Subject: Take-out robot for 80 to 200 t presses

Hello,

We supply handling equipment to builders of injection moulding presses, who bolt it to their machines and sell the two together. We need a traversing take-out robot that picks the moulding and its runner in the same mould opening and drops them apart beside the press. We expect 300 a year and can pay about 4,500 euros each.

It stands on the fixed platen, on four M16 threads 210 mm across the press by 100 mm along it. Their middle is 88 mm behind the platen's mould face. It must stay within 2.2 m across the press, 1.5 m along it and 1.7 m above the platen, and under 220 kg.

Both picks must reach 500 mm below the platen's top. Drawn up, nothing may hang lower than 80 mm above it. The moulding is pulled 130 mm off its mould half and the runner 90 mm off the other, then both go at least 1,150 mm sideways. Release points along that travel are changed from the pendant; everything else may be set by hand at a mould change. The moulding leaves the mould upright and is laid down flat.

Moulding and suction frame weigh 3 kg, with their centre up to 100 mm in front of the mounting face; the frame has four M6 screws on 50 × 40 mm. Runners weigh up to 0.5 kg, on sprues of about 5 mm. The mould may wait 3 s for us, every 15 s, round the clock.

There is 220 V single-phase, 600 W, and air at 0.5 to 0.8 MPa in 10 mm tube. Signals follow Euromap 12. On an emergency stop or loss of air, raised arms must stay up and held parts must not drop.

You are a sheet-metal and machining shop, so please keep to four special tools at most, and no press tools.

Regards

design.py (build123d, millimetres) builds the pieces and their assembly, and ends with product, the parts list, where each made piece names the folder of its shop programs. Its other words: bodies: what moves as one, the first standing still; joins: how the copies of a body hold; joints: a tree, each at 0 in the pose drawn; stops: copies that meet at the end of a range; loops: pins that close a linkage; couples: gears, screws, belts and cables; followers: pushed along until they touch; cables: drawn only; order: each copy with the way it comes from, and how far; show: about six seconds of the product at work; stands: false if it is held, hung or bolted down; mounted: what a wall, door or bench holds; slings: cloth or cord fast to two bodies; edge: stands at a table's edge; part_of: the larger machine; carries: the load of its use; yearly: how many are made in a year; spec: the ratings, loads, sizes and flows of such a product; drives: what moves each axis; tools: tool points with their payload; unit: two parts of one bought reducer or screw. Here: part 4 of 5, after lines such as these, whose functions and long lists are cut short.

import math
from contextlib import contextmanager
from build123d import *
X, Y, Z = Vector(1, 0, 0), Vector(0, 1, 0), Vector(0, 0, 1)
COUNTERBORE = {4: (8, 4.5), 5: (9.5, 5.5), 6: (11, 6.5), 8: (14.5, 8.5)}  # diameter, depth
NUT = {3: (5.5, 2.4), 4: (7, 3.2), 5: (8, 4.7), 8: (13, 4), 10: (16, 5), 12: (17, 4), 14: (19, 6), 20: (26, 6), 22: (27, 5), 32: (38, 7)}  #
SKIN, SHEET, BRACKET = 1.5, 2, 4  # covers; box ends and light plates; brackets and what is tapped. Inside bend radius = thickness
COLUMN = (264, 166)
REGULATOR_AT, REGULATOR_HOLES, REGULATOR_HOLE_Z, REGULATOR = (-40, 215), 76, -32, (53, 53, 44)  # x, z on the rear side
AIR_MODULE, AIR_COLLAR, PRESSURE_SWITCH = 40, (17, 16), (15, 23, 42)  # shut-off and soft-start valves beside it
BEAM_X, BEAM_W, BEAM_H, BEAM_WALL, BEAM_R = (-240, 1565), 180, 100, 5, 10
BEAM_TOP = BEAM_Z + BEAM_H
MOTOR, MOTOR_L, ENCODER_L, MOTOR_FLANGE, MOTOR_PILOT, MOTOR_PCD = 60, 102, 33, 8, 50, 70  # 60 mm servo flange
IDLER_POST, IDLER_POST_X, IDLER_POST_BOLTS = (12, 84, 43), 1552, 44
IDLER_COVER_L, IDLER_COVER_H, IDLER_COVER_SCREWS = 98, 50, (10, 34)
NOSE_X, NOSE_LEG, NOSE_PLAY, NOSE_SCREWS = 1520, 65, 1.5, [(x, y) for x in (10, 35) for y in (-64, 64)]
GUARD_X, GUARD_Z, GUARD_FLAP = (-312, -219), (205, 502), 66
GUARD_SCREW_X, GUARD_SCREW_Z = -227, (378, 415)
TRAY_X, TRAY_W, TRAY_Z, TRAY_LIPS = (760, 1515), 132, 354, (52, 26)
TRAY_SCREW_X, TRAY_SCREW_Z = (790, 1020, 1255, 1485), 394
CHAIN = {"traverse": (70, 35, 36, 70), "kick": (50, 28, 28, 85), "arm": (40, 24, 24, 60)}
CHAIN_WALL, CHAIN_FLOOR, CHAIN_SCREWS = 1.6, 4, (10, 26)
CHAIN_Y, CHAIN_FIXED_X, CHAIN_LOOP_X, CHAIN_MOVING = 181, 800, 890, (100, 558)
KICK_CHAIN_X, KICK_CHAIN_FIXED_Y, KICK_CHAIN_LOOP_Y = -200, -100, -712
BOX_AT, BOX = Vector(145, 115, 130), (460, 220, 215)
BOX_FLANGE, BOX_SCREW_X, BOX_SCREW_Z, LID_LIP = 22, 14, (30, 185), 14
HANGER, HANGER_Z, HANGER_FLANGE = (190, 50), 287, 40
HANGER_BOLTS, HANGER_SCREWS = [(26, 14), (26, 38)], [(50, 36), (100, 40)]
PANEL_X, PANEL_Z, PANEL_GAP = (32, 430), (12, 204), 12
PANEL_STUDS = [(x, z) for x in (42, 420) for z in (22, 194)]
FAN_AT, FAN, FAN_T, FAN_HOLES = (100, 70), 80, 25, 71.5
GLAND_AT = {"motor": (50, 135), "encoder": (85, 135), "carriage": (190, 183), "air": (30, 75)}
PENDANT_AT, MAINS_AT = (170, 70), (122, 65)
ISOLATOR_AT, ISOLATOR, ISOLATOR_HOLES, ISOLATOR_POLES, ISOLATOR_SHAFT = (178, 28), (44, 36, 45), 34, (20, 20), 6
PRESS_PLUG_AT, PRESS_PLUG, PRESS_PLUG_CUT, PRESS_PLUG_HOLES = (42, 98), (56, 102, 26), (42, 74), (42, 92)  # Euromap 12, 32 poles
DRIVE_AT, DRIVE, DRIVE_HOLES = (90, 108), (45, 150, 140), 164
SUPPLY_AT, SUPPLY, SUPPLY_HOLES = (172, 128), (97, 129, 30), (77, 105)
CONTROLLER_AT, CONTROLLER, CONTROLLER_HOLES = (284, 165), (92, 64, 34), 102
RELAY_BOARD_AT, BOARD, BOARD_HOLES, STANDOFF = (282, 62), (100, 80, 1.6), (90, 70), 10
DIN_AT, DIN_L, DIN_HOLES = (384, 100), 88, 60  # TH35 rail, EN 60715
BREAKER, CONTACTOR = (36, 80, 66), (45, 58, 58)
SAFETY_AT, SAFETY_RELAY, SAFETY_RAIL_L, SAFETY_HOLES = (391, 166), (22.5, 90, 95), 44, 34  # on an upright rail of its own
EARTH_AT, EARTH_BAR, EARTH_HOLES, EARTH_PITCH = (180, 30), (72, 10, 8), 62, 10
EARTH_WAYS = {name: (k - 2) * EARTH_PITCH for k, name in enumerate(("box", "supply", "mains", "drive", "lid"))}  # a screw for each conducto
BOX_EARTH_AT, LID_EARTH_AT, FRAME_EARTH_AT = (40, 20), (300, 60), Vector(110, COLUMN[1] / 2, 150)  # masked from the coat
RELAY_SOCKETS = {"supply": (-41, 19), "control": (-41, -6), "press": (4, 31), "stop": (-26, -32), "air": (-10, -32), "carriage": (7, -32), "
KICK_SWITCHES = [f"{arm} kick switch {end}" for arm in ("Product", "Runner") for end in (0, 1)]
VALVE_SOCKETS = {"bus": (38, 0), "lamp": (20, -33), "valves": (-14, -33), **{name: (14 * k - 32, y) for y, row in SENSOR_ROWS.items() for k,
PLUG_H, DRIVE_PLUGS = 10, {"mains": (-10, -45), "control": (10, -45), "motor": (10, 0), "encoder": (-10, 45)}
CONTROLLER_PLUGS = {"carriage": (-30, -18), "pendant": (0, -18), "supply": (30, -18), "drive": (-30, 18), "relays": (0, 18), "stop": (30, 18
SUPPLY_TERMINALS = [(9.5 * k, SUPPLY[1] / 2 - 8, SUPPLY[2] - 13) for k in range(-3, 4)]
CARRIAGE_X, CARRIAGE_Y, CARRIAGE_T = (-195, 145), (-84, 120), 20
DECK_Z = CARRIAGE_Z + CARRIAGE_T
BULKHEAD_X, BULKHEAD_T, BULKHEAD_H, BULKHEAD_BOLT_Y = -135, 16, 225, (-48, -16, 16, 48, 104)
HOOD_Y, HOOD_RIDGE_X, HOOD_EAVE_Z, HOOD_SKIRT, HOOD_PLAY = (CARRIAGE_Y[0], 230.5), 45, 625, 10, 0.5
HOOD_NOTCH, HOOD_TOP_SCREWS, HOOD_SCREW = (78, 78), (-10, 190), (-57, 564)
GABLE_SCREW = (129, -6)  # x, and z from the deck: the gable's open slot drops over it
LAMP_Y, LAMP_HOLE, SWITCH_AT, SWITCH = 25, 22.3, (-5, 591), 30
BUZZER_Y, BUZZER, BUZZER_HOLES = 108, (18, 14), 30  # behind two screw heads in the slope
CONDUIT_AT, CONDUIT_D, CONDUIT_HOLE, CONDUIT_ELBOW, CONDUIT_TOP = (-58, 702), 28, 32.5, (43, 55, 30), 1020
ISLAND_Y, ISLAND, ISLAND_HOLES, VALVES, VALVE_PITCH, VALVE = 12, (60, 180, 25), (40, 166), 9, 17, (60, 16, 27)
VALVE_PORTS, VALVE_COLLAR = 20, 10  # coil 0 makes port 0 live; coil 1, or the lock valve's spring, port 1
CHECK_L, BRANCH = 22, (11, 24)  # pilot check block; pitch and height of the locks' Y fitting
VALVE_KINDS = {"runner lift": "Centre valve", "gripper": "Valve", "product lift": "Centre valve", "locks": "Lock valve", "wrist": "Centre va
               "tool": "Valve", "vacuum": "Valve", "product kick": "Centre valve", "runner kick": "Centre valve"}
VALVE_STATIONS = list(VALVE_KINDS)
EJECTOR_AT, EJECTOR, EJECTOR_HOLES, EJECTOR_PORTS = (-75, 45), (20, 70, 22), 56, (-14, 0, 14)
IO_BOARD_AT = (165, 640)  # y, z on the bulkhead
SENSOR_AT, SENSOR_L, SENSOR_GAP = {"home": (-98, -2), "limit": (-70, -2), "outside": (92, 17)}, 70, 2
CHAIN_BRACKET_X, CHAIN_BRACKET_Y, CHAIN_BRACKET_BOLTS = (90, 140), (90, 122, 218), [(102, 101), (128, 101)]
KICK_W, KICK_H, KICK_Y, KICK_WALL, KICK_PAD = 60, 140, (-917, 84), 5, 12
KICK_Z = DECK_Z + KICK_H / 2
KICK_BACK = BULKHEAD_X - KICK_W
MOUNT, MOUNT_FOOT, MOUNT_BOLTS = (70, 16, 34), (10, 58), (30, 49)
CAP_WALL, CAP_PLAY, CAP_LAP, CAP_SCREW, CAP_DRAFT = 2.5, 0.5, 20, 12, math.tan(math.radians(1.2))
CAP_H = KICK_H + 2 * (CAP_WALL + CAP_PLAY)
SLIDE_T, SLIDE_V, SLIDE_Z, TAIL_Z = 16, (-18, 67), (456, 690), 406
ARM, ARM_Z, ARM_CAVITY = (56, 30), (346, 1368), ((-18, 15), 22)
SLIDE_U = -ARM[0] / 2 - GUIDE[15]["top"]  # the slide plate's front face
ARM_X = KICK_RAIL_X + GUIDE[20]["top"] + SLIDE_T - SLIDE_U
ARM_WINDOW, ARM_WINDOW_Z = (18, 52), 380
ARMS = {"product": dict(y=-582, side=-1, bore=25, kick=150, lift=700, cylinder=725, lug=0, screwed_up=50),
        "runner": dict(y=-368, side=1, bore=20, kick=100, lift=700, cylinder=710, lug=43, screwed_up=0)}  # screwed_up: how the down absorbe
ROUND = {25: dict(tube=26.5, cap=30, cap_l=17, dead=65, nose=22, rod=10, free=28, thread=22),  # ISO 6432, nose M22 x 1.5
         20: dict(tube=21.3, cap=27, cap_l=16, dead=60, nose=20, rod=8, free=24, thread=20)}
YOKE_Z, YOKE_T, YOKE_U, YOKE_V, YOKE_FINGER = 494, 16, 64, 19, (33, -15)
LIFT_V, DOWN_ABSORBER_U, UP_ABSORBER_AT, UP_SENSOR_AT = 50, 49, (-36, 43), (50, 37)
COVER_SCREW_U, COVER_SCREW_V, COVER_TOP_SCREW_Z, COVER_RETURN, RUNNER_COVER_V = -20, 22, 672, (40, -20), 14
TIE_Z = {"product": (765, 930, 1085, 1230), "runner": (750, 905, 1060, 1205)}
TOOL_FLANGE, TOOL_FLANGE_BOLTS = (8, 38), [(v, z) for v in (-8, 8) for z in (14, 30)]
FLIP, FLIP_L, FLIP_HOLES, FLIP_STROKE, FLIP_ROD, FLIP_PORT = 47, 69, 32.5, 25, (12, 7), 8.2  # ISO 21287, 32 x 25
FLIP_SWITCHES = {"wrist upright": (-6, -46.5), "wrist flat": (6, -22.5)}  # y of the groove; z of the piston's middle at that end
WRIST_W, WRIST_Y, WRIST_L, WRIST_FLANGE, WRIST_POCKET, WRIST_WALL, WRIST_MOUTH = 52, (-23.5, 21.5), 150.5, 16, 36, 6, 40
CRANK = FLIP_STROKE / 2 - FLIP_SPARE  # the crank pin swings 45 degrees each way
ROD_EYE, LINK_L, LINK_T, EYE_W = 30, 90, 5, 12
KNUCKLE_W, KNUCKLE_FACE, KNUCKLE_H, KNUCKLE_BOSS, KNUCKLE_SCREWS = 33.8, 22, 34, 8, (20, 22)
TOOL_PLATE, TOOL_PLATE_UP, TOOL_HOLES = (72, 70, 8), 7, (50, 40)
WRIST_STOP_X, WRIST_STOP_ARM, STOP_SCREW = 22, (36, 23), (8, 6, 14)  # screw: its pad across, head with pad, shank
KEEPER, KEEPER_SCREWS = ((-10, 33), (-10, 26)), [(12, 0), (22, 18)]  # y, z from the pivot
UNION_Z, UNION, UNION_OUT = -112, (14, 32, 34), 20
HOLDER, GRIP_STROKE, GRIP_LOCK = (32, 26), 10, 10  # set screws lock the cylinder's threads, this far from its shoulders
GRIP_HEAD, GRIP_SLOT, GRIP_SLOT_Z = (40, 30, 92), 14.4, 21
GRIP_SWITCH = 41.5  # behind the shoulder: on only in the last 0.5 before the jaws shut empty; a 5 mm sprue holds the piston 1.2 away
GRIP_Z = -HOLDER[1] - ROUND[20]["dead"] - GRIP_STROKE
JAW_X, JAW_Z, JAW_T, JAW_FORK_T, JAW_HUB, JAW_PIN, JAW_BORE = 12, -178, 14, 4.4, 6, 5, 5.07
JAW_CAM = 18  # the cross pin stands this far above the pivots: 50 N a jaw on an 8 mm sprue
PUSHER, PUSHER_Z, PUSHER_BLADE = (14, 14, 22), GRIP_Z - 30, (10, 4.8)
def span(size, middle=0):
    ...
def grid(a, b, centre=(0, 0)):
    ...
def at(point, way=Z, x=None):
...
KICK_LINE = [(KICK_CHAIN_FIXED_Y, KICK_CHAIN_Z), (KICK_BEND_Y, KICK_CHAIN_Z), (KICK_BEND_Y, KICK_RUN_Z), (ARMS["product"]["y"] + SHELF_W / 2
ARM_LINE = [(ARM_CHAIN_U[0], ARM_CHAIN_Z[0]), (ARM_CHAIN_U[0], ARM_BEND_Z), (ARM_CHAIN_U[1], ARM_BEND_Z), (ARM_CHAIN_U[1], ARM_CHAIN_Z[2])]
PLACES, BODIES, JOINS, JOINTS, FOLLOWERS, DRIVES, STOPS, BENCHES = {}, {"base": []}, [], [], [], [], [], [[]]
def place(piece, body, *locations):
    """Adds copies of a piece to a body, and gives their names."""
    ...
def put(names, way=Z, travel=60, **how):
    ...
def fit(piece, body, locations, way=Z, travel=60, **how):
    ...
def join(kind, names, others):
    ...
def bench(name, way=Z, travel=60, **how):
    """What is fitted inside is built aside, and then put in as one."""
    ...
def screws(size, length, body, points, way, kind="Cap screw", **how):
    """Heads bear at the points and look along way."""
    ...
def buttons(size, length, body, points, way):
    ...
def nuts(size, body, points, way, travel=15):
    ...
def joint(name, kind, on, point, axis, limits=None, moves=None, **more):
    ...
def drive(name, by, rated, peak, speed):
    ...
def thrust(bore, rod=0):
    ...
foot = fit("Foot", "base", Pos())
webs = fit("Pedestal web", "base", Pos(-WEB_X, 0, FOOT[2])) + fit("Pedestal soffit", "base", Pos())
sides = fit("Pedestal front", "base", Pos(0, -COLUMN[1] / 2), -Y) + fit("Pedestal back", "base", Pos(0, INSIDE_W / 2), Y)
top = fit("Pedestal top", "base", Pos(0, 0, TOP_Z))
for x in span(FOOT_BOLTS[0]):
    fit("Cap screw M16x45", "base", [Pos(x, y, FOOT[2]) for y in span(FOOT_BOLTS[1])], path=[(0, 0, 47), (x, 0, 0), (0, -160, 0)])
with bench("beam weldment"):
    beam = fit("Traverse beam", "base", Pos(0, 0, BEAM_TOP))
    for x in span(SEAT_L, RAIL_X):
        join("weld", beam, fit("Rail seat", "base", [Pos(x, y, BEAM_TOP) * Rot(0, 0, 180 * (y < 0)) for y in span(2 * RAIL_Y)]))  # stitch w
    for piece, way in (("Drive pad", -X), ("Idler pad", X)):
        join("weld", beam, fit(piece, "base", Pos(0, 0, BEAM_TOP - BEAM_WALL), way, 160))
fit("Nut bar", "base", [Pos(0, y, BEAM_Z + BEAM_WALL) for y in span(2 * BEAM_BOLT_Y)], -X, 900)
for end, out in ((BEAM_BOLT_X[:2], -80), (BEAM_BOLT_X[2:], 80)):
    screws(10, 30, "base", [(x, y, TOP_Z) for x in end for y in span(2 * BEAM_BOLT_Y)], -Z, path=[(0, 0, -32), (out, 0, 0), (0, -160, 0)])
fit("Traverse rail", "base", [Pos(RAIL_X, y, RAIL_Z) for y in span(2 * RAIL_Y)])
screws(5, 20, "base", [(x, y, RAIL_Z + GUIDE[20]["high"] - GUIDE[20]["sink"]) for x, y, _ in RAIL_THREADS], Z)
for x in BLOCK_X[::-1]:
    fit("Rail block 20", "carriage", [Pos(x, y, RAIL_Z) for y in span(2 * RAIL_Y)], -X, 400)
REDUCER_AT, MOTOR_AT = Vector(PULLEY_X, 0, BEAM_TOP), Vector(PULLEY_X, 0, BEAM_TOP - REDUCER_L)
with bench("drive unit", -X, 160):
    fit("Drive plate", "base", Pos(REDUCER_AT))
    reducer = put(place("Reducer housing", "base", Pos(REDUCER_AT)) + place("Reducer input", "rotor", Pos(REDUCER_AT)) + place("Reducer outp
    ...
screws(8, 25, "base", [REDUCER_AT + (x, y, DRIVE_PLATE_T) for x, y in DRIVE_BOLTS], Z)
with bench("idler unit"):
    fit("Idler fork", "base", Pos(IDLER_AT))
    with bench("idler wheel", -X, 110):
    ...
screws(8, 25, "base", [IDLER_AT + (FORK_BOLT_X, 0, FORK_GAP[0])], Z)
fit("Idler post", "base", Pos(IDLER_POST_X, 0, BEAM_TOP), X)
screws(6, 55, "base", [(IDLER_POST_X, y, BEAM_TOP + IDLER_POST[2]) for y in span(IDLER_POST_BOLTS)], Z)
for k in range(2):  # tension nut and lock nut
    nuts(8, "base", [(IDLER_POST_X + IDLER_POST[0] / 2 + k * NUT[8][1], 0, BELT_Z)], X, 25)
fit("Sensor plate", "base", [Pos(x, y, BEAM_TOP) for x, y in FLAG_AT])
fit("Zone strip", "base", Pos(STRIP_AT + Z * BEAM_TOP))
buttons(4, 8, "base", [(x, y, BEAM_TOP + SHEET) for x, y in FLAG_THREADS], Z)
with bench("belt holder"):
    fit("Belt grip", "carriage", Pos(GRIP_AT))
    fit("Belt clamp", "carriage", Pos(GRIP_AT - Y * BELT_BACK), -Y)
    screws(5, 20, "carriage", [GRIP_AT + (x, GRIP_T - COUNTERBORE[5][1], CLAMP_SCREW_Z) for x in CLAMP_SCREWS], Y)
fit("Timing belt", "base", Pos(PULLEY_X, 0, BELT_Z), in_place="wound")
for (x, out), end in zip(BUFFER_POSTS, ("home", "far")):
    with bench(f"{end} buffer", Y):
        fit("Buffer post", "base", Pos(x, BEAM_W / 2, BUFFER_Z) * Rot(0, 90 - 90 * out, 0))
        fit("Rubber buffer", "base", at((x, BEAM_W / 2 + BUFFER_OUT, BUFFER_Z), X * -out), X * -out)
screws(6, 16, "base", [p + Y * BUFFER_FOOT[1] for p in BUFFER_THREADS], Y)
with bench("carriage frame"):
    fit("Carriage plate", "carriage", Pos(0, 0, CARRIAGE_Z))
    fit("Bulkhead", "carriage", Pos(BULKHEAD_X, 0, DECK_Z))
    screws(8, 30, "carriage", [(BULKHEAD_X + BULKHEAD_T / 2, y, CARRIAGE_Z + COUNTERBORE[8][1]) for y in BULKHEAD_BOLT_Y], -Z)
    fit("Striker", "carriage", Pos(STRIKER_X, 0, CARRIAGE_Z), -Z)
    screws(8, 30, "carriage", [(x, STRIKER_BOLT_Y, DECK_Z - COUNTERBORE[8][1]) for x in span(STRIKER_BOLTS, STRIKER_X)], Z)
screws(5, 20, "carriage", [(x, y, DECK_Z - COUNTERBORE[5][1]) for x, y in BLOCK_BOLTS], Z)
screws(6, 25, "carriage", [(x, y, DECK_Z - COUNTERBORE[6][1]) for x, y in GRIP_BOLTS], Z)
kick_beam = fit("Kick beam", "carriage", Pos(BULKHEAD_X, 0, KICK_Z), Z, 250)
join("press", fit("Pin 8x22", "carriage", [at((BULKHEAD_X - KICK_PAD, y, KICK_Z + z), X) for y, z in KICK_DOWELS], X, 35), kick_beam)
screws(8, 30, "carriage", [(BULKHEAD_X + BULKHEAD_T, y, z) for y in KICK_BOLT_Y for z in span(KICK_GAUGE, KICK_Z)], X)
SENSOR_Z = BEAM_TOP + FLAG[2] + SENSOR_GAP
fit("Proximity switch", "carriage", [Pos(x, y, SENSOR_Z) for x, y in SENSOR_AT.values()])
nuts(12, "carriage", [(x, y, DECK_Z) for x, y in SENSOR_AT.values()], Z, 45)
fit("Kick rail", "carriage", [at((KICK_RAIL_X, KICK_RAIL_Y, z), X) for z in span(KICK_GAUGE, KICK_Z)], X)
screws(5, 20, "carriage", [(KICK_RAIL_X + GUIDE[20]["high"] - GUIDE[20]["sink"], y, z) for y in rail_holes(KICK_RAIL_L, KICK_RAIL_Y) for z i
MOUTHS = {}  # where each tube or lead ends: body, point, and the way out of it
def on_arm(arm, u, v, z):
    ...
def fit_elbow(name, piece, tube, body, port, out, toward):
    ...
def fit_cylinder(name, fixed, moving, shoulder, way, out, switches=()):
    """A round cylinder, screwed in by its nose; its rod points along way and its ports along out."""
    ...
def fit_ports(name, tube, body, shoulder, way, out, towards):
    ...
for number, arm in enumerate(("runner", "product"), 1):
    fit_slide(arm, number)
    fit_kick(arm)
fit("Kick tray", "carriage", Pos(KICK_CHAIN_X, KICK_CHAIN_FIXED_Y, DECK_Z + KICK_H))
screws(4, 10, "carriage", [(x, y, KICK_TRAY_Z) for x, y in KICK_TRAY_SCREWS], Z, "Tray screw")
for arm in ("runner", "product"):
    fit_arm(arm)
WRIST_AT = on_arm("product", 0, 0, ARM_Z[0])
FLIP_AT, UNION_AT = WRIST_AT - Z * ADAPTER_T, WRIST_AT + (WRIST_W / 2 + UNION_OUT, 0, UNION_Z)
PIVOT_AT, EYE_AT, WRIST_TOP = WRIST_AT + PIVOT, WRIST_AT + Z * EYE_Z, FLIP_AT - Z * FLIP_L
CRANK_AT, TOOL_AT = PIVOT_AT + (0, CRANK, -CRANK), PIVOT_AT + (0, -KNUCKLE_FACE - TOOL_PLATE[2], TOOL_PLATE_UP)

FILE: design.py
with bench("wrist", -Z):
    wrist_body = fit("Wrist body", "product arm", Pos(WRIST_TOP))
    wrist_stops = []
    for point, way in WRIST_STOPS:
        reach = KNUCKLE_FACE - (point - WRIST_PIVOT).dot(way)
        nuts(4, "product arm", [WRIST_TOP + point], way)
        wrist_stops += fit("Stop screw", "product arm", at(WRIST_TOP + point + way * (reach - STOP_SCREW[1]), way), way, 16)
    flip = put(place("Flip cylinder", "product arm", Pos(FLIP_AT)) + place("Flip rod", "flip rod", Pos(EYE_AT + Z * ROD_EYE))
               + place("Flip switch", "product arm", *[Pos(FLIP_AT + (FLIP / 2, y, z)) for y, z in FLIP_SWITCHES.values()]))
    fit("Wrist adapter", "product arm", Pos(WRIST_AT))
    screws(5, 85, "product arm", [WRIST_AT + (x, y, -COUNTERBORE[5][1]) for x, y in grid(FLIP_HOLES, FLIP_HOLES)], Z)
    with bench("wrist linkage", -Z, 160):
        knuckle = fit("Wrist knuckle", "wrist", Pos(PIVOT_AT))
        for way in (X, -X):
            join("press", knuckle, fit("Pivot bush", "wrist", at(PIVOT_AT + way * (KNUCKLE_W / 2 + 1), -way), way, 20))
        join("press", knuckle, fit("Crank bush", "wrist", at(CRANK_AT - X * 5, X), X, 30))
        with bench("first link", -X):
            links = fit("Wrist link", "flip link", Pos(CRANK_AT - X * (EYE_W / 2 + LINK_T + 0.05)))
            pins = fit("Pin 6x22", "flip link", at(CRANK_AT - X * 11, X), X, 10) + fit("Pin 8x22", "flip link", at(EYE_AT - X * 11, X), X, 10)
        fit("Rod eye", "flip rod", Pos(EYE_AT), X)
        nuts(8, "flip rod", [EYE_AT + Z * (ROD_EYE - NUT[8][1])], Z, 20)
        links += fit("Wrist link", "flip link", Pos(CRANK_AT + X * (EYE_W / 2 + 0.05)), X)
        join("press", pins, links)
    join("press", fit("Pin 8x50", "product arm", at(PIVOT_AT - X * 25, X), X), wrist_body)
    for way in (X, -X):
        fit("Pivot keeper", "product arm", Pos(PIVOT_AT + way * ((WRIST_W + SHEET) / 2)), way)
        screws(3, 8, "product arm", [PIVOT_AT + (0, y, z) + way * (WRIST_W / 2 + SHEET) for y, z in KEEPER_SCREWS], way)
    fit("Tool plate", "wrist", Pos(PIVOT_AT - Y * KNUCKLE_FACE), -Y)
    screws(4, 10, "wrist", [PIVOT_AT + (x, COUNTERBORE[4][1] - KNUCKLE_FACE - TOOL_PLATE[2], z) for x, z in grid(*KNUCKLE_SCREWS)], -Y)
    fit("Union spacer", "product arm", at(UNION_AT, -X), X)
    fit("Tool union", "product arm", Pos(UNION_AT), X)
    screws(4, 40, "product arm", [UNION_AT + X * UNION[0]], X)
    for name, z, toward in (("flip rear", -FLIP_PORT, Z), ("flip front", FLIP_PORT - FLIP_L, X)):
        fit_elbow(name, "Elbow 4", 4, "product arm", FLIP_AT + (0, -FLIP / 2, z), -Y, toward)
screws(5, 18, "product arm", [WRIST_AT + (-ARM[0] / 2 - TOOL_FLANGE[0], v, z) for v, z in TOOL_FLANGE_BOLTS], -X)
joint("wrist", "hinge", "product arm", PIVOT_AT, X, [0, 90])
joint("flip rod", "slide", "product arm", EYE_AT, Z, [0, 2 * CRANK])
joint("flip link", "hinge", "flip rod", EYE_AT, X, [0, 3.2])
STOPS += [{"joint": "wrist", "at": angle, "between": ["Tool plate-1", screw]} for angle, screw in zip((0, 90), wrist_stops)]
drive("wrist", flip[:2], thrust(32, FLIP_ROD[0]) * CRANK / 1000, thrust(32) * CRANK * math.sqrt(2) / 1000, 180)  # pulling at the ends; pushing half way

# ---- Runner gripper
GRIPPER_AT = on_arm("runner", 0, 0, ARM_Z[0])
GRIP_TOP, CROSS_PIN = GRIPPER_AT + Z * GRIP_Z, GRIPPER_AT + Z * (JAW_Z + JAW_CAM)
JAW_SWING = math.degrees(math.atan2(JAW_CAM, JAW_X) - math.atan2(JAW_CAM - GRIP_STROKE, JAW_X))
LOOPS = [{"between": ["flip link", "wrist"], "at": tuple(CRANK_AT), "axis": tuple(X)}]
joint("gripper", "slide", "runner arm", GRIP_TOP, -Z, [0, GRIP_STROKE])
with bench("runner gripper", -Z):
    head = fit("Gripper head", "runner arm", Pos(GRIP_TOP))
    with bench("gripper piston", Z, 90):
        gripper = fit_cylinder("Gripper", "runner arm", "gripper", GRIP_TOP, -Z, X, (GRIP_SWITCH,))
        nuts(8, "gripper", [GRIPPER_AT + Z * (PUSHER_Z + NUT[8][1])], -Z, 25)
        with bench("pusher", -Z, 25):
            pusher = fit("Gripper pusher", "gripper", Pos(GRIPPER_AT + Z * PUSHER_Z))
            join("press", fit("Pin 5x14", "gripper", at(CROSS_PIN - Y * (JAW_T / 2), Y), Y, 20), pusher)
    for name, side in (("right jaw", 1), ("left jaw", -1)):
        pivot = GRIPPER_AT + (side * JAW_X, 0, JAW_Z)
        fit("Gripper jaw", name, Pos(pivot) * Rot(0, 0, 90 - 90 * side), (pivot - CROSS_PIN).normalized(), 40)
        join("press", fit("Pin 5x30", "runner arm", at(pivot - Y * (GRIP_HEAD[1] / 2), Y), Y, 40), head)
        joint(name, "hinge", "runner arm", pivot, Y * -side, [0, round(JAW_SWING, 2)])
        LOOPS.append({"between": [name, "gripper"], "at": tuple(CROSS_PIN), "axis": tuple(Y), "type": "slot", "along": tuple((CROSS_PIN - pivot).normalized())})
    fit("Gripper holder", "runner arm", Pos(GRIPPER_AT))
    for length, point in ((8, GRIP_TOP - Z * GRIP_LOCK), (16, GRIPPER_AT + Z * (GRIP_LOCK - HOLDER[1]))):
        screws(4, length, "runner arm", [point + X * (11 + length)], X, "Set screw")
    fit_ports("Gripper", 4, "runner arm", GRIP_TOP, -Z, X, (-Y, -Y))
screws(5, 18, "runner arm", [GRIPPER_AT + (-ARM[0] / 2 - TOOL_FLANGE[0], v, z) for v, z in TOOL_FLANGE_BOLTS], -X)
drive("gripper", gripper, thrust(20, 8), thrust(20), 50)


# ---- Valves and board under the hood
def fit_board(piece, body, frame):
    """On four standoffs; frame lies in the wall, under the board's middle."""
    way = Plane(frame).z_dir
    posts = [(frame * Pos(x, y)).position for x, y in grid(*BOARD_HOLES)]
    fit("Board standoff", body, [at(p, way) for p in posts], way, 10)
    fit(piece, body, frame * Pos(0, 0, STANDOFF), way, 20)
    screws(3, 6, body, [p + way * (STANDOFF + BOARD[2]) for p in posts], way)
    return frame * Pos(0, 0, STANDOFF + BOARD[2])


VALVE_Y = {name: ISLAND_Y + (k - (VALVES - 1) / 2) * VALVE_PITCH for k, name in enumerate(VALVE_STATIONS)}
VALVE_Z = DECK_Z + ISLAND[2]
PORT_Z = VALVE_Z + VALVE[2] + VALVE_COLLAR
VALVE_BOARD = fit_board("Valve board", "carriage", at((BULKHEAD_X + BULKHEAD_T, *IO_BOARD_AT), X))
valves = {name: place(kind, "carriage", Pos(0, VALVE_Y[name], VALVE_Z))[0] for name, kind in VALVE_KINDS.items()}
put(place("Valve manifold", "carriage", Pos(0, ISLAND_Y, DECK_Z)) + list(valves.values()) + place("Valve coils", "carriage", Pos(VALVE[0] / 2, ISLAND_Y, VALVE_Z)))
screws(4, 35, "carriage", [(x, y, VALVE_Z) for x, y in ISLAND_BOLTS], Z)
INLET_AT, BRANCH_AT = Vector(0, ISLAND_Y + ISLAND[1] / 2, DECK_Z + ISLAND[2] / 2), Vector(-VALVE_PORTS / 2, VALVE_Y["locks"], PORT_Z)
fit("Inlet fitting", "carriage", at(INLET_AT, Y), Y, 25)
join("press", fit("Air branch", "carriage", Pos(BRANCH_AT)), [valves["locks"]])  # the ports' collets grip the stems
for name in ("tool", "vacuum", "locks"):
    join("press", fit("Port plug", "carriage", Pos(VALVE_PORTS / 2, VALVE_Y[name], PORT_Z)), [valves[name]])
fit("Vacuum ejector", "carriage", Pos(*EJECTOR_AT, DECK_Z))
screws(4, 30, "carriage", [(x, y, DECK_Z + EJECTOR[2]) for x, y in EJECTOR_BOLTS], Z)
fit("Hood bracket", "carriage", Pos(HOOD_WALL_X, HOOD_SCREW[0], DECK_Z))

screws(4, 12, "carriage", [(x, y, DECK_Z + BRACKET) for x, y in HOOD_BRACKET_AT], Z)
fit("Chain bracket", "carriage", Pos(0, 0, DECK_Z))
screws(5, 14, "carriage", [(x, y, DECK_Z + BRACKET) for x, y in CHAIN_BRACKET_BOLTS], Z)
fit("Conduit elbow", "carriage", at((BULKHEAD_X, *CONDUIT_AT), -X, Z), -X)
nuts(32, "carriage", [(BULKHEAD_X + BULKHEAD_T, *CONDUIT_AT)], X)
CONDUIT_END = Vector(KICK_CHAIN_X, ARMS["runner"]["y"], SHELF_Z)
fit("Conduit gland", "runner slide", Pos(CONDUIT_END))
nuts(32, "runner slide", [CONDUIT_END - Z * BRACKET], -Z)


# ---- Control box
def in_box(x, y, z):
    return BOX_AT + (x, y, z)


def on_panel(x, z, out=0):
    return in_box(x, PANEL_GAP + BRACKET + out, z)


for piece, (x, way) in zip(("Left hanger", "Right hanger"), HANGER_ENDS):
    fit(piece, "base", Pos(x, COLUMN[1] / 2, HANGER_Z), Y)
    screws(6, 12, "base", [(x + way * a, COLUMN[1] / 2 + BRACKET, HANGER_Z + z) for a, z in HANGER_BOLTS], Y)
with bench("control box", Y, 250):
    chassis = fit("Box chassis", "base", Pos(BOX_AT))
    join("weld", chassis, fit("Box fan end", "base", Pos(BOX_AT), -X) + fit("Box plug end", "base", Pos(in_box(BOX[0], 0, 0)), X))  # TIG, in stitches
    for end, x in (("Box fan end-1", BOX_SCREW_X), ("Box plug end-1", BOX[0] - BOX_SCREW_X)):
        join("weld", [end], fit("Weld nut", "base", [at(in_box(x, BOX[1] - SKIN - SHEET, z), -Y) for z in BOX_SCREW_Z], -Y, 10))
    join("press", fit("Panel standoff", "base", [at(in_box(x, 0, z), Y) for x, z in PANEL_STUDS], -Y, 20), chassis)
    fit("Press socket", "base", at(in_box(BOX[0], *PRESS_PLUG_AT), X), X)
    buttons(4, 10, "base", [in_box(BOX[0] + 4, y, z) for y, z in grid(*PRESS_PLUG_HOLES, PRESS_PLUG_AT)], X)
    nuts(4, "base", [in_box(BOX[0] - SHEET, y, z) for y, z in grid(*PRESS_PLUG_HOLES, PRESS_PLUG_AT)], -X, 10)
    screws(5, 14, "base", [in_box(SHEET, *BOX_EARTH_AT)], X)  # one lug under its head, one under its nut
    nuts(5, "base", [in_box(0, *BOX_EARTH_AT)], -X)
    with bench("panel", Y, 250):
        fit("Box panel", "base", Pos(in_box(0, PANEL_GAP, 0)))
        fit("Power supply", "base", at(on_panel(*SUPPLY_AT), Y), Y)
        screws(3, 6, "base", [on_panel(x, z, -BRACKET) for x, z in grid(*SUPPLY_HOLES, SUPPLY_AT)], -Y)  # its case takes 2 mm of screw
        RELAY_BOARD = fit_board("Relay board", "base", at(on_panel(*RELAY_BOARD_AT), Y))
        fit("Servo drive", "base", at(on_panel(*DRIVE_AT), Y), Y)
        fit("Controller", "base", at(on_panel(*CONTROLLER_AT), Y), Y)
        screws(4, 8, "base", [on_panel(x, z, 4) for x, z in PANEL_M4[:4]], Y)
        SAFETY_FRAME = at(on_panel(*SAFETY_AT), Y, Z)
        mains_rail, safety_rail = fit("DIN rail", "base", at(on_panel(*DIN_AT), Y), Y), fit("Safety rail", "base", SAFETY_FRAME, Y)
        buttons(4, 6, "base", [on_panel(x, z, 1) for x, z in PANEL_M4[4:]], Y)
        join("snap", fit("Safety relay", "base", SAFETY_FRAME, Y), safety_rail)
        fit("Earth bar", "base", at(on_panel(*EARTH_AT), Y), Y)
        screws(4, 12, "base", [on_panel(x, z, EARTH_BAR[2]) for x, z in EARTH_BOLTS], Y)
        BREAKER_X, CONTACTOR_X = DIN_AT[0] + (DIN_L - BREAKER[0]) / 2 - 2, DIN_AT[0] - (DIN_L - CONTACTOR[0]) / 2 + 2
        for piece, x in (("Breaker", BREAKER_X), ("Contactor", CONTACTOR_X)):
            join("snap", fit(piece, "base", at(on_panel(x, DIN_AT[1]), Y), Y), mains_rail)
    screws(4, 10, "base", [on_panel(x, z) for x, z in PANEL_STUDS], Y)
    fit("Fan", "base", at(in_box(SHEET, *FAN_AT), X), path=[(25, 0, 0), (0, 200, 0)])
    buttons(4, 30, "base", [in_box(0, y, z) for y, z in grid(FAN_HOLES, FAN_HOLES, FAN_AT)], -X)
    nuts(4, "base", [in_box(SHEET + FAN_T, y, z) for y, z in grid(FAN_HOLES, FAN_HOLES, FAN_AT)], X)
    fit("Cable gland", "base", [at(in_box(0, *p), -X, Z) for p in GLAND_AT.values()], -X)
    fit("Pendant socket", "base", at(in_box(0, *PENDANT_AT), -X), -X)
    nuts(20, "base", [in_box(SHEET, *p) for p in (*GLAND_AT.values(), PENDANT_AT)], X, 20)
    fit("Cable gland", "base", at(in_box(BOX[0], *MAINS_AT), X), X)
    nuts(20, "base", [in_box(BOX[0] - SHEET, *MAINS_AT)], -X)
    inside, outside = at(in_box(SHEET, *ISOLATOR_AT), X), at(in_box(0, *ISOLATOR_AT), -X)
    isolator = put(place("Isolator", "base", inside) + place("Isolator shaft", "isolator", inside), path=[(35, 0, 0), (0, 100, 0)])
    fit("Isolator plate", "base", outside, -X)
    buttons(4, 12, "base", [in_box(-4, y, ISOLATOR_AT[1]) for y in span(ISOLATOR_HOLES, ISOLATOR_AT[0])], -X)
    join("press", fit("Isolator handle", "isolator", outside, -X), isolator[1:])
joint("isolator", "hinge", "base", in_box(0, *ISOLATOR_AT), -X, [0, 90], holds_by=isolator)
screws(5, 8, "base", [FRAME_EARTH_AT], Y)
for x, way in HANGER_ENDS:
    screws(5, 12, "base", [(x - way * BRACKET, COLUMN[1] / 2 + y, HANGER_Z + z) for y, z in HANGER_SCREWS], X * -way)
    nuts(5, "base", [(x + way * SHEET, COLUMN[1] / 2 + y, HANGER_Z + z) for y, z in HANGER_SCREWS], X * way)
LID_STUD = in_box(LID_EARTH_AT[0], BOX[1], LID_EARTH_AT[1])
with bench("lid", Y, 250):
    fit("Box lid", "base", Pos(BOX_AT))
    screws(5, 16, "base", [LID_STUD], Y)
    for k in range(2):  # the earth lug lies between them
        nuts(5, "base", [LID_STUD - Y * (SKIN + k * NUT[5][1])], -Y, 20)
buttons(4, 8, "base", [in_box(x, BOX[1], z) for x in (BOX_SCREW_X, BOX[0] - BOX_SCREW_X) for z in BOX_SCREW_Z], Y)
AIR_AXIS = Vector(REGULATOR_AT[0], COLUMN[1] / 2 + BRACKET + REGULATOR[1] / 2, REGULATOR_AT[1])
PRESSURE_AT = AIR_AXIS + ((REGULATOR[0] + AIR_MODULE) / 2, 0, AIR_MODULE / 2)
fit("Filter regulator", "base", Pos(REGULATOR_AT[0], COLUMN[1] / 2, REGULATOR_AT[1]), Y)
screws(5, 12, "base", [(x, COLUMN[1] / 2 + BRACKET, REGULATOR_AT[1] + REGULATOR_HOLE_Z) for x in span(REGULATOR_HOLES, REGULATOR_AT[0])], Y)

# ---- Traverse and kick chains
fit("Traverse tray", "base", Pos(TRAY_X[0], BEAM_W / 2, TRAY_Z), Y)
buttons(5, 8, "base", [(x, BEAM_W / 2 + SHEET, TRAY_SCREW_Z) for x in TRAY_SCREW_X], Y)
fit("Traverse chain", "base", Pos(0, CHAIN_Y))
buttons(4, 10, "base", [(CHAIN_FIXED_X + s, CHAIN_Y, TRAY_Z + CHAIN_FLOOR) for s in CHAIN_SCREWS], Z)
nuts(4, "base", [(CHAIN_FIXED_X + s, CHAIN_Y, TRAY_Z - SHEET) for s in CHAIN_SCREWS], -Z)
buttons(4, 8, "carriage", [(CHAIN_MOVING[0] + s, CHAIN_Y, CHAIN_MOVING[1] - CHAIN["traverse"][1] / 2 + CHAIN_FLOOR) for s in CHAIN_SCREWS], Z)
fit("Kick chain", "carriage", Pos(KICK_CHAIN_X, 0) * Rot(0, 0, 90), path=[(0, 0, 13), (-120, 0, 0)])
buttons(4, 8, "carriage", [(KICK_CHAIN_X, KICK_CHAIN_FIXED_Y - s, KICK_TRAY_Z + CHAIN_FLOOR) for s in CHAIN_SCREWS], Z)
buttons(4, 8, "product slide", [(KICK_CHAIN_X, KICK_LINE[-1][0] - s, SHELF_Z + CHAIN_FLOOR) for s in CHAIN_SCREWS], Z)

# ---- Covers
LAMP_SEAT, BUZZER_SEAT, SWITCH_SEAT = LAMP_AT + Z * DECK_Z, BUZZER_AT + Z * DECK_Z, Vector(CARRIAGE_X[1], *SWITCH_AT)
with bench("hood", Z, 260):
    hood = fit("Hood", "carriage", Pos(0, 0, DECK_Z))
    for y, way in ((HOOD_Y[0] - SKIN, -Y), (HOOD_Y[1], Y)):
        join("weld", hood, fit("Hood gable", "carriage", Pos(0, y, DECK_Z), way))  # TIG, ground flush
    lamp = at(LAMP_SEAT + HOOD_SLOPE * SKIN, HOOD_SLOPE)
    put(place("Signal lamp", "carriage", lamp) + place("Lamp lens", "carriage", lamp), HOOD_SLOPE)
    nuts(22, "carriage", [LAMP_SEAT], -HOOD_SLOPE, 50)
    fit("Buzzer", "carriage", at(BUZZER_SEAT, -HOOD_SLOPE, Y.cross(HOOD_SLOPE)), -HOOD_SLOPE)
    buttons(3, 8, "carriage", [BUZZER_SEAT + Y * y + HOOD_SLOPE * SKIN for y in span(BUZZER_HOLES)], HOOD_SLOPE)
    nuts(3, "carriage", [BUZZER_SEAT + Y * y - HOOD_SLOPE * SHEET for y in span(BUZZER_HOLES)], -HOOD_SLOPE)
    join("snap", fit("Vacuum switch", "carriage", at(SWITCH_SEAT, X), X), hood)
buttons(4, 8, "carriage", [(BULKHEAD_X + BULKHEAD_T / 2, y, DECK_Z + BULKHEAD_H + SKIN) for y in HOOD_TOP_SCREWS], Z)
buttons(4, 6, "carriage", [(CARRIAGE_X[1], *HOOD_SCREW)], X)
screws(4, 8, "carriage", [(GABLE_SCREW[0], HOOD_Y[0] - SKIN, DECK_Z + GABLE_SCREW[1])], -Y)
for arm in ARMS:
    body, outward = f"{arm} slide", Y * ARMS[arm]["side"]
    fit(f"{arm.capitalize()} cover", body, Pos(on_arm(arm, 0, 0, SLIDE_Z[0])), X, 150)
    buttons(4, 8, body, [on_arm(arm, u, SLIDE_V[1] + SKIN, z) for u, z in ((COVER_SCREW_U, YOKE_MID), (SLIDE_U - SLIDE_T / 2, COVER_TOP_SCREW_Z))], outward)
    buttons(4, 8, body, [on_arm(arm, YOKE_U + SKIN, COVER_SCREW_V, YOKE_MID)], X)
CAP_AT, NOSE_AT = Vector(BULKHEAD_X - KICK_W / 2, KICK_Y[0] + CAP_LAP, KICK_Z), Vector(NOSE_X, 0, BEAM_TOP - (BEAM_H + NOSE_PLAY) / 2)
fit("Kick cap", "carriage", Pos(CAP_AT), -Y)
fit("Idler cover", "base", Pos(IDLER_POST_X, 0, BEAM_TOP))
fit("Motor guard", "base", Pos(GUARD_X[0], 0, GUARD_Z[0]), -X, 120)
for way in (Y, -Y):
    buttons(4, 8, "base", [Vector(IDLER_POST_X, 0, BEAM_TOP + z) + way * (IDLER_POST[1] / 2 + SKIN) for z in IDLER_COVER_SCREWS], way)
    screws(5, 8, "base", [Vector(GUARD_SCREW_X, 0, z) + way * (BEAM_W / 2 + SKIN) for z in GUARD_SCREW_Z], way)
with bench("nose", X):
    band = fit("Nose band", "base", Pos(NOSE_AT))
    for way in (Y, -Y):
        join("weld", band, fit("Nose cheek", "base", Pos(NOSE_AT + way * ((BEAM_W + NOSE_PLAY + SKIN) / 2)), way))  # TIG, ground flush
buttons(4, 6, "base", [(NOSE_X + x, y, BEAM_TOP + SKIN) for x, y in NOSE_SCREWS], Z)
for way in (Z, -Z):
    screws(4, 8, "carriage", [CAP_AT - Y * CAP_SCREW + way * (CAP_H / 2 - (CAP_SCREW - 2) * CAP_DRAFT)], way)


# ======================================================================== Cables and air tubes

CABLES = []
BLACK, BLUE, YELLOW, GREY, BROWN, GREEN = [f"{colour} rubber" for colour in ("black", "#17608f", "#cdbb45", "grey", "#6b3d1e", "#6fa32a")]
BEND = 3.3  # least bend radius, in diameters
LEAD = 3  # sensor leads and single cores


def on(body, *points):
    return [(body, Vector(p)) for p in points]


def lay(d, finish, *stretches):
    marks = route([corner for stretch in stretches for corner in stretch], BEND * d)
    CABLES.append({"d": d, "finish": finish, "through": [[body, [round(c, 2) for c in point], [round(c, 4) for c in way]] for body, point, way in marks]})


def lane(trunk, aside):
    """The corners of a line that runs beside a trunk; aside is its offset at the start."""
    aside = Vector(aside)
    ways = [(b[1] - a[1]).normalized() for a, b in zip(trunk, trunk[1:])]
    corners = [(trunk[0][0], trunk[0][1] + aside)]
    for (body, point, radius), before, after in zip(trunk[1:-1], ways, ways[1:]):
        mitre, inward = (before + after).normalized(), (after - before * before.dot(after)).normalized()
        corners.append((body, point + aside - before * (aside.dot(mitre) / before.dot(mitre)), radius - aside.dot(inward)))
        aside -= mitre * (2 * aside.dot(mitre))
    return corners + [(trunk[-1][0], trunk[-1][1] + aside)]


def through_chain(kind, line, fixed, moving, to_world):
    return [(fixed if k < 2 else moving, Vector(to_world(*c[:2])), *(c[2:] or CHAIN[kind][3:])) for k, c in enumerate(line)]


def into(name, lead_in):
    body, point, way = MOUTHS[name]
    return on(body, point + way * lead_in, point)


# ---- In the control box
def boxed(*points):
    return on("base", *[in_box(*p) for p in points])


def terminal(point, depth):
    """From depth in the box straight back into a terminal."""
    return on("base", (point.X, BOX_AT.Y + depth, point.Z), point)


def jumper(d, finish, a, b, depth):
    lay(d, finish, terminal(a, depth)[::-1], terminal(b, depth))


def poles(x, wide, high, deep):
    """Live below and above, then neutral below and above."""
    return [on_panel(*p, deep - 18) for p in grid(wide / 2, (high + 45) / 2, (x, DIN_AT[1]))]


def gland_way(name, inside, outside):
    return boxed((inside, *GLAND_AT[name]), (outside, *GLAND_AT[name]))


BREAKER_POLES, CONTACTOR_POLES = poles(BREAKER_X, *BREAKER), poles(CONTACTOR_X, *CONTACTOR)
TO_EARTH = {name: on_panel(EARTH_AT[0] + x, EARTH_AT[1], EARTH_BAR[2] + 3) for name, x in EARTH_WAYS.items()}
TO_ISOLATOR = [in_box(SHEET + ISOLATOR[2] - 4, y, z) for y, z in grid(*ISOLATOR_POLES, ISOLATOR_AT)]  # live in and out, neutral in and out
TO_SAFETY = {name: on_panel(x, z, SAFETY_RELAY[2] - 18)
             for name, (x, z) in zip(("loop", "controller", "contactor"), grid((SAFETY_RELAY[1] + 45) / 2, SAFETY_RELAY[0] / 2, SAFETY_AT))}
TO_DRIVE = {name: on_panel(DRIVE_AT[0] + x, DRIVE_AT[1] - y, DRIVE[2] + PLUG_H) for name, (x, y) in DRIVE_PLUGS.items()}
TO_CONTROLLER = {name: on_panel(CONTROLLER_AT[0] + x, CONTROLLER_AT[1] - y, CONTROLLER[2] + PLUG_H) for name, (x, y) in CONTROLLER_PLUGS.items()}
TO_SUPPLY = [on_panel(SUPPLY_AT[0] + x, SUPPLY_AT[1] - y, z + 2.5) for x, y, z in SUPPLY_TERMINALS]
TO_RELAYS = {name: (RELAY_BOARD * Pos(*p)).position for name, p in RELAY_SOCKETS.items()}
MAINS_END = in_box(110, ISOLATOR_AT[0], ISOLATOR_AT[1] - ISOLATOR_POLES[1] / 2)  # where the sheaths end
CARRIAGE_END = TO_CONTROLLER["carriage"] + Y * 60

lay(10, BLACK, boxed((BOX[0] + 26, *MAINS_AT), (BOX[0] - 26, *MAINS_AT)), on("base", MAINS_END + X * 290, MAINS_END))
lay(LEAD, GREEN, on("base", MAINS_END, MAINS_END - X * 12, MAINS_END - (12, 30, 0)), terminal(TO_EARTH["mains"], 140))
for k, finish in enumerate((BROWN, BLUE)):
    feed, switched = TO_ISOLATOR[2 * k:2 * k + 2]
    lay(LEAD, finish, on("base", MAINS_END, feed + X * 20, feed))
    lay(LEAD, finish, on("base", switched, switched + X * 290), terminal(BREAKER_POLES[2 * k], 100))
    jumper(LEAD, finish, BREAKER_POLES[2 * k + 1], CONTACTOR_POLES[2 * k + 1], 92 + 4 * k)
    jumper(LEAD, finish, BREAKER_POLES[2 * k + 1], TO_SUPPLY[k], 136 + 4 * k)
    jumper(LEAD, finish, CONTACTOR_POLES[2 * k], TO_DRIVE["mains"] + Z * (8 * k), 184 + 4 * k)
jumper(LEAD, GREEN, TO_EARTH["supply"], TO_SUPPLY[2], 62)
jumper(LEAD, GREEN, TO_EARTH["drive"], TO_DRIVE["mains"] - Z * 8, 180)
lay(LEAD, GREEN, terminal(TO_EARTH["box"], 56)[::-1], boxed((130, 56, 14), (30, *BOX_EARTH_AT), (SHEET + 5, *BOX_EARTH_AT)))
lay(LEAD, GREEN, terminal(TO_EARTH["lid"], 125)[::-1], boxed((380, 125, 12), (380, 155, 12), (LID_EARTH_AT[0], 155, LID_EARTH_AT[1])), on("base", LID_STUD - Y * 16))  # slack to lift the lid off
lay(4, GREEN, boxed((SHEET - 14, *BOX_EARTH_AT), (FRAME_EARTH_AT.X - BOX_AT.X, *BOX_EARTH_AT)), on("base", FRAME_EARTH_AT + Y * 5))
jumper(5, GREY, TO_SUPPLY[4], TO_CONTROLLER["supply"], 104)
jumper(4, GREY, TO_SUPPLY[6], TO_RELAYS["supply"], 60)
for finish, pole, y in ((BROWN, TO_SUPPLY[5] - Z * 3, 80), (BLUE, TO_SUPPLY[3], 76)):
    lay(2, finish, terminal(pole, y)[::-1], boxed((DRIVE_AT[0] + 40, y, 16), (FAN_T / 2, y, 16), (FAN_T / 2, y, FAN_AT[1] - FAN / 2)))
jumper(5, GREY, TO_CONTROLLER["drive"], TO_DRIVE["control"], 196)
jumper(5, GREY, TO_CONTROLLER["relays"], TO_RELAYS["control"], 80)
jumper(4, GREY, TO_CONTROLLER["stop"], TO_SAFETY["controller"], 128)
jumper(4, YELLOW, TO_SAFETY["contactor"], on_panel(CONTACTOR_X, DIN_AT[1] + 14, CONTACTOR[2]), 152)
jumper(5, YELLOW, TO_SAFETY["loop"], TO_RELAYS["safety"], 122)
lay(6, GREY, terminal(TO_CONTROLLER["pendant"], 206)[::-1], boxed((70, 206, PENDANT_AT[1] + 4), *[(x, PENDANT_AT[0], PENDANT_AT[1] + 4) for x in (40, 16)]))
lay(5, YELLOW, terminal(TO_RELAYS["stop"], 152)[::-1], boxed(*[(x, y, PENDANT_AT[1] - 4) for x, y in ((200, 152), (130, PENDANT_AT[0]), (16, PENDANT_AT[0]))]))
lay(10, BLACK, on("base", CARRIAGE_END, TO_CONTROLLER["carriage"]))
lay(5, BLACK, on("base", CARRIAGE_END, CARRIAGE_END - (0, 26, 14)), terminal(TO_RELAYS["carriage"], 94))
PRESSURE_LEAD = PRESSURE_AT + Z * (PRESSURE_SWITCH[2] - 8) + Y * (PRESSURE_SWITCH[1] / 2)
lay(6, GREY, terminal(TO_RELAYS["air"], 100)[::-1], boxed((230, 100, 8), (50, 100, 8), (50, *GLAND_AT["air"])), gland_way("air", 0, PRESSURE_AT.X - BOX_AT.X)[1:],
    on("base", (PRESSURE_LEAD.X, BOX_AT.Y + GLAND_AT["air"][0], PRESSURE_LEAD.Z), PRESSURE_LEAD))
lay(7, GREY, terminal(TO_RELAYS["press"], 108)[::-1], boxed((BOX[0] - 60, 108, PRESS_PLUG_AT[1]), (BOX[0] - 8, 108, PRESS_PLUG_AT[1]),
                                                         (BOX[0] - 8, PRESS_PLUG_AT[0] + (PRESS_PLUG_CUT[0] - 1) / 2, PRESS_PLUG_AT[1])))
for name, riser, z in zip(("motor", "encoder"), (52, 38), MOTOR_PLUGS):
    plug = MOTOR_AT + (MOTOR / 2 + 16, 0, z)
    lay(8, BLACK, terminal(TO_DRIVE[name], 194)[::-1], boxed((riser, 194, GLAND_AT[name][1])), gland_way(name, riser, plug.X + riser - BOX_AT.X), on("base", plug + X * riser, plug))


# ---- Through the traverse chain, and under the hood
def hooded(*points):
    return on("carriage", *points)


def from_board(name, out):
    socket = (VALVE_BOARD * Pos(*VALVE_SOCKETS[name])).position
    return hooded(socket, socket + X * out)


def from_valve(name, port, z):
    x, y = span(VALVE_PORTS)[port], VALVE_Y[name]
    return hooded((x, y, PORT_Z), (x, y, z))


def from_branch(port, z):
    return then(hooded(BRANCH_AT + (span(BRANCH[0])[port], 0, BRANCH[1])), z=z)


def from_ejector(port, z):
    x, y = EJECTOR_AT[0], EJECTOR_AT[1] + EJECTOR_PORTS[port]
    return hooded((x, y, DECK_Z + EJECTOR[2] + 8), (x, y, z))


def then(corners, **moves):
    """Goes on from the last corner, along one axis after another: then(corners, x=10, z=20)."""
    for axis, value in moves.items():
        body, point = corners[-1][:2]
        corners = corners + on(body, [value if name == axis else c for name, c in zip("xyz", point)])
    return corners


TRAVERSE_TRUNK = through_chain("traverse", TRAVERSE_LINE, "base", "carriage", lambda x, z: (x, CHAIN_Y, z))
AIR_OUT, AIR_IN, SPREAD = AIR_AXIS + X * (REGULATOR[0] / 2 + AIR_MODULE + AIR_COLLAR[1]), INLET_AT + Y * AIR_COLLAR[1], 14
lay(10, BLUE, on("base", AIR_OUT, AIR_OUT + X * 36, (AIR_OUT.X + 36, CHAIN_Y - SPREAD, TRAVERSE_RUN_Z)), lane(TRAVERSE_TRUNK, -Y * SPREAD),
    hooded((76, CHAIN_Y - SPREAD, CHAIN_MOVING[1]), (AIR_IN.X, CHAIN_Y - SPREAD, AIR_IN.Z), AIR_IN))
lay(12, BLACK, terminal(CARRIAGE_END, GLAND_AT["carriage"][0])[::-1], boxed((-70, *GLAND_AT["carriage"])), on("base", (BOX_AT.X - 70, CHAIN_Y + SPREAD, TRAVERSE_RUN_Z)),
    lane(TRAVERSE_TRUNK, Y * SPREAD), hooded((60, CHAIN_Y + SPREAD, CHAIN_MOVING[1])), from_board("bus", 60)[::-1])
LAMP_BACK, SWITCH_BACK, COIL_PLUG = LAMP_SEAT + HOOD_SLOPE * (SKIN - 42), SWITCH_SEAT - X * 26, Vector(VALVE[0] / 2 + 42, ISLAND_Y + VALVES * VALVE_PITCH / 2, VALVE_Z + VALVE[2] / 2)
lay(4, GREY, then(hooded(LAMP_BACK, LAMP_BACK - HOOD_SLOPE * 18), y=110), from_board("lamp", 70)[::-1])
BUZZER_BACK = BUZZER_SEAT - HOOD_SLOPE * BUZZER[1]
lay(LEAD, BLACK, hooded(BUZZER_BACK, BUZZER_BACK - HOOD_SLOPE * 38, LAMP_BACK + Y * 8 - HOOD_SLOPE * 11, LAMP_BACK + Y * 8))
lay(7, GREY, hooded(COIL_PLUG, COIL_PLUG + Y * 36), from_board("valves", 60)[::-1])
lay(LEAD, BLACK, then(hooded(SWITCH_BACK + Z * 8), x=SWITCH_BACK.X - 14, y=115), from_board("vacuum", 70)[::-1])
for (name, (x, y)), out in zip(SENSOR_AT.items(), (22, 36, 90)):
    lay(4, BLACK, then(hooded((x, y, SENSOR_Z + SENSOR_L + 6)), z=568 if x > 0 else 622, y=96), from_board(name, out)[::-1])
lay(6, BLUE, from_valve("vacuum", 0, 600), from_ejector(0, 600)[::-1])
lay(4, BLUE, from_ejector(2, 560), hooded((-55, 50, 615), (85, 50, 615), SWITCH_BACK - (30, 0, 6), SWITCH_BACK - Z * 6))

# ---- To the kick cylinders, behind the beam. Lines pass the bulkhead's window and the kick chain in two layers.
LAYERS = span(8.4, KICK_CHAIN_Z)
for port, end in enumerate(("rear", "front")):
    mouth = MOUTHS[f"Product kick {end}"][1]
    x = mouth.X - 15 * port
    lay(6, BLUE, then(from_valve("product kick", port, LAYERS[port]), x=x), hooded((x, -40, mouth.Z), *[(x, mouth.Y + 90, mouth.Z)] * port), into(f"Product kick {end}", 30))
for port, end in enumerate(("rear", "front")):
    mouth, x = MOUTHS[f"Runner kick {end}"][1], KICK_BACK - 9
    z = mouth.Z - 7 * (1 - port)
    lay(6, BLUE, then(from_valve("runner kick", port, LAYERS[port]), x=x - 8 * port, z=z), hooded((x, -150, z), (x, mouth.Y + 38, z)), into(f"Runner kick {end}", 11))
for k, name in enumerate(KICK_SWITCHES):
    mouth = MOUTHS[name][1]
    outside = then(from_board(name, 24 + 4 * k), y=96 - 3.3 * k, x=KICK_BACK - MOUNT[0] - 5 - 3.3 * k, z=mouth.Z)
    lay(LEAD, BLACK, then(outside, y=mouth.Y, x=mouth.X))

# ---- To the product slide through the kick chain, and to the runner slide through the conduit
KICK_TRUNK = through_chain("kick", KICK_LINE, "carriage", "product slide", lambda y, z: (KICK_CHAIN_X, y, z))
CONDUIT_KNEE = Vector(BULKHEAD_X - CONDUIT_ELBOW[0], *CONDUIT_AT)
CONDUIT_ARCH = [("carriage", CONDUIT_KNEE + Z * 105, 300), ("carriage", Vector(CONDUIT_KNEE.X, CONDUIT_KNEE.Y - 50, CONDUIT_TOP), 130),
                ("runner slide", Vector(CONDUIT_END.X, CONDUIT_END.Y, CONDUIT_TOP), 140)]
CONDUIT_TRUNK = [*hooded((BULKHEAD_X + BULKHEAD_T + 12, *CONDUIT_AT)), ("carriage", CONDUIT_KNEE, CONDUIT_ELBOW[2]), *CONDUIT_ARCH, *on("runner slide", CONDUIT_END - Z * 14)]
lay(CONDUIT_D, BLACK, hooded(CONDUIT_KNEE + Z * CONDUIT_ELBOW[1]), CONDUIT_ARCH, on("runner slide", CONDUIT_END + Z * 40))


def by_chain(start, across):
    run = lane(KICK_TRUNK, (across, 0, start[-1][1].Z - KICK_CHAIN_Z))
    return then(start, x=KICK_CHAIN_X + across) + then(run, y=run[-1][1].Y + 34 + run[-1][1].Z - KICK_RUN_Z)


def by_conduit(start, across):
    run = lane(CONDUIT_TRUNK, (0, across, start[-1][1].Z - CONDUIT_AT[1]))
    return start[:-1] + hooded((start[-1][1].X, run[0][1].Y, run[0][1].Z)) + run


def chain_lead(name, out, layer, across=-13):
    return by_chain(then(from_board(name, out), y=39 - across, z=LAYERS[layer]), across)


def conduit_lead(name, out, across):
    return by_conduit(then(from_board(name, out), z=CONDUIT_AT[1] + 8, y=CONDUIT_AT[0] + across), across)


FEEDS = {"product": {"down": by_chain(from_valve("product lift", 0, LAYERS[0]), 18), "up": by_chain(from_valve("product lift", 1, LAYERS[1]), 18),
                     "lock": by_chain(from_branch(0, LAYERS[0]), 11.5), "sensor": chain_lead("product up", 22, 0)},
         "runner": {"down": by_conduit(from_valve("runner lift", 0, CONDUIT_AT[1]), 4.1), "up": by_conduit(from_valve("runner lift", 1, CONDUIT_AT[1]), -4.1),
                    "lock": by_conduit(from_branch(1, CONDUIT_AT[1] - 7.5), -4.5), "sensor": conduit_lead("runner up", 42, 2)}}
for arm, feed in FEEDS.items():
    slide, name, tied = f"{arm} slide", f"{arm.capitalize()} lift", ROUND[ARMS[arm]["bore"]]["tube"] / 2 + 4.1
    round_y, top = on_arm(arm, 0, LIFT_V + 26, 0).Y, SLIDE_Z[1]
    lay(8, BLACK, then(feed["down"], z=top + 12, y=round_y, x=ARM_X + tied - 2), on(slide, *[on_arm(arm, tied, LIFT_V, z) for z in (top + 54, TIE_Z[arm][-1] + 12)]), into(f"{name} rear", 8))
    lay(8, BLACK, then(feed["up"], z=top + 22, y=round_y + 9 * ARMS[arm]["side"], x=ARM_X - 8), into(f"{name} front", top + 22 - MOUTHS[f"{name} front"][1].Z))
    lay(LEAD, BLACK, then(feed["sensor"], z=top + 5, y=round_y + 9 * ARMS[arm]["side"], x=MOUTHS[f"{arm} up"][1].X), into(f"{arm} up", top + 5 - MOUTHS[f"{arm} up"][1].Z))
    dropped = then(feed["lock"], z=SHELF_Z - 50)
    lay(4, BLUE, dropped, on(slide, on_arm(arm, SLIDE_U - SLIDE_T - 6, -75, top + 10)), into(f"{arm} lock", 200))


# ---- Over the arm chains, down the hollow arms and out of their windows
def down_arm(arm, feed, aside, u, z, out):
    """aside: the line's lane in the chain; u, z: where it leaves the window; out: how far from the arm's axis it turns."""
    trunk = through_chain("arm", ARM_LINE, f"{arm} slide", f"{arm} arm", lambda u, z: on_arm(arm, u, 0, z))
    run = lane(trunk, (aside[0], aside[1] * ARMS[arm]["side"], 0))
    foot = [on_arm(arm, ARM_CHAIN_U[0] + aside[0], v, SLIDE_Z[1] + 16 - aside[1]) for v in (-52 - aside[1], aside[1])]
    inside = then(run, z=ARM_Z[1] - 100) + on(f"{arm} arm", on_arm(arm, u, aside[1], z + 100))
    return (feed if arm == "product" else then(feed, z=SHELF_Z - 36)) + on(f"{arm} slide", *foot) + then(inside, z=z, y=ARMS[arm]["y"] - out)


for feed, finish, side in ((by_chain(from_ejector(1, LAYERS[0]), -6), BLACK, -1), (by_chain(from_valve("tool", 0, LAYERS[0]), 1), YELLOW, 1)):
    union = UNION_AT + (UNION[0] / 2, side * (UNION[1] - UNION[0]) / 2, UNION[2] / 2)
    lay(6, finish, down_arm("product", feed, (3, 6.3 * side), 4, ARM_WINDOW_Z - 12 + 4 * side, 54),
        on("product arm", union + (8, -34, 98), union + (16, 0, 52), union + Z * 14, union - Z * 8))
lay(4, BLACK, down_arm("product", by_chain(from_valve("wrist", 1, LAYERS[1]), 7), (7.7, -4), -3, ARM_WINDOW_Z - 6, FLIP / 2 + ELBOW[4][1]), into("flip rear", 6))
lay(4, BLACK, then(down_arm("product", by_chain(from_valve("wrist", 0, LAYERS[0]), 7), (7.7, 4), -3, ARM_WINDOW_Z, 54), z=ARM_Z[0] - 20), into("flip front", 28))
for k, (name, (y, z)) in enumerate(FLIP_SWITCHES.items()):
    lead, out = FLIP_AT + (FLIP / 2 + 0.5, y, z + 6), 14 + 4 * k
    lay(LEAD, BLACK, then(down_arm("product", chain_lead(name, 26 + 4 * k, 1, -13 - 4 * k), (3, span(LEAD + 0.2)[k]), 2 - 4 * k, ARM_WINDOW_Z + 6 + 8 * k, 24), x=lead.X + out),
        on("product arm", lead + X * out, lead))
for port, end in enumerate(("rear", "front")):
    feed = by_conduit(from_valve("gripper", port, CONDUIT_AT[1] - 7.5), 4.5 * port)
    lay(4, BLUE, down_arm("runner", feed, (7, 4 - 8 * port), 4, ARM_WINDOW_Z - 12 + 8 * port, 36 + 10 * port), into(f"Gripper {end}", 18 + 10 * port))
lay(LEAD, BLACK, down_arm("runner", conduit_lead("gripper", 46, -2), (3, 0), -3, ARM_WINDOW_Z, 34), into("Gripper switch 0", 16))

def copies(name, piece):
    return [location * piece for location in PLACES[name]]


if __name__ == "__main__":
    assembly = Compound(children=[
        *copies("Foot", make_foot()),  # Foot
        *copies("Pedestal front", make_pedestal_front()),  # Pedestal front
        *copies("Pedestal back", make_pedestal_back()),  # Pedestal back
        *copies("Pedestal web", make_pedestal_web()),  # Pedestal web
        *copies("Pedestal soffit", make_pedestal_soffit()),  # Pedestal soffit
        *copies("Pedestal top", make_pedestal_top()),  # Pedestal top
        *copies("Traverse beam", make_traverse_beam()),  # Traverse beam
        *copies("Rail seat", make_rail_seat()),  # Rail seat
        *copies("Drive pad", make_drive_pad()),  # Drive pad
        *copies("Idler pad", make_idler_pad()),  # Idler pad
        *copies("Idler post", make_idler_post()),  # Idler post
        *copies("Buffer post", make_buffer_post()),  # Buffer post
        *copies("Chain bracket", make_chain_bracket()),  # Chain bracket
        *copies("Kick tray", make_kick_tray()),  # Kick tray
        *copies("Chain shelf", make_chain_shelf()),  # Chain shelf
        *copies("Conduit shelf", make_conduit_shelf()),  # Conduit shelf
        *copies("Nose band", make_nose_band()),  # Nose band
        *copies("Nose cheek", make_nose_cheek()),  # Nose cheek
        *copies("Motor guard", make_motor_guard()),  # Motor guard
        *copies("Idler cover", make_idler_cover()),  # Idler cover
        *copies("Traverse tray", make_traverse_tray()),  # Traverse tray
        *copies("Box chassis", make_box_chassis()),  # Box chassis
        *copies("Box fan end", make_box_fan_end()),  # Box fan end
        *copies("Box plug end", make_box_plug_end()),  # Box plug end
        *copies("Box lid", make_box_lid()),  # Box lid
        *copies("Hood", make_hood()),  # Hood
        *copies("Hood gable", make_hood_gable()),  # Hood gable
        *copies("Product cover", make_product_cover()),  # Product cover
        *copies("Runner cover", make_runner_cover()),  # Runner cover
        *copies("Arm head", make_arm_head()),  # Arm head
        *copies("Left hanger", make_left_hanger()),  # Left hanger
        *copies("Right hanger", make_right_hanger()),  # Right hanger
        *copies("Sensor plate", make_sensor_plate()),  # Sensor plate
        *copies("Zone strip", make_zone_strip()),  # Zone strip
        *copies("Box panel", make_box_panel()),  # Box panel
        *copies("Hood bracket", make_hood_bracket()),  # Hood bracket
        *copies("Nut bar", make_nut_bar()),  # Nut bar
        *copies("Drive plate", make_drive_plate()),  # Drive plate
        *copies("Idler fork", make_idler_fork()),  # Idler fork
        *copies("Idler spacer", make_idler_spacer()),  # Idler spacer
        *copies("Stop nut", make_stop_nut()),  # Stop nut
        *copies("Wrist link", make_wrist_link()),  # Wrist link
        *copies("Gripper pusher", make_gripper_pusher()),  # Gripper pusher
        *copies("Idler axle", make_idler_axle()),  # Idler axle
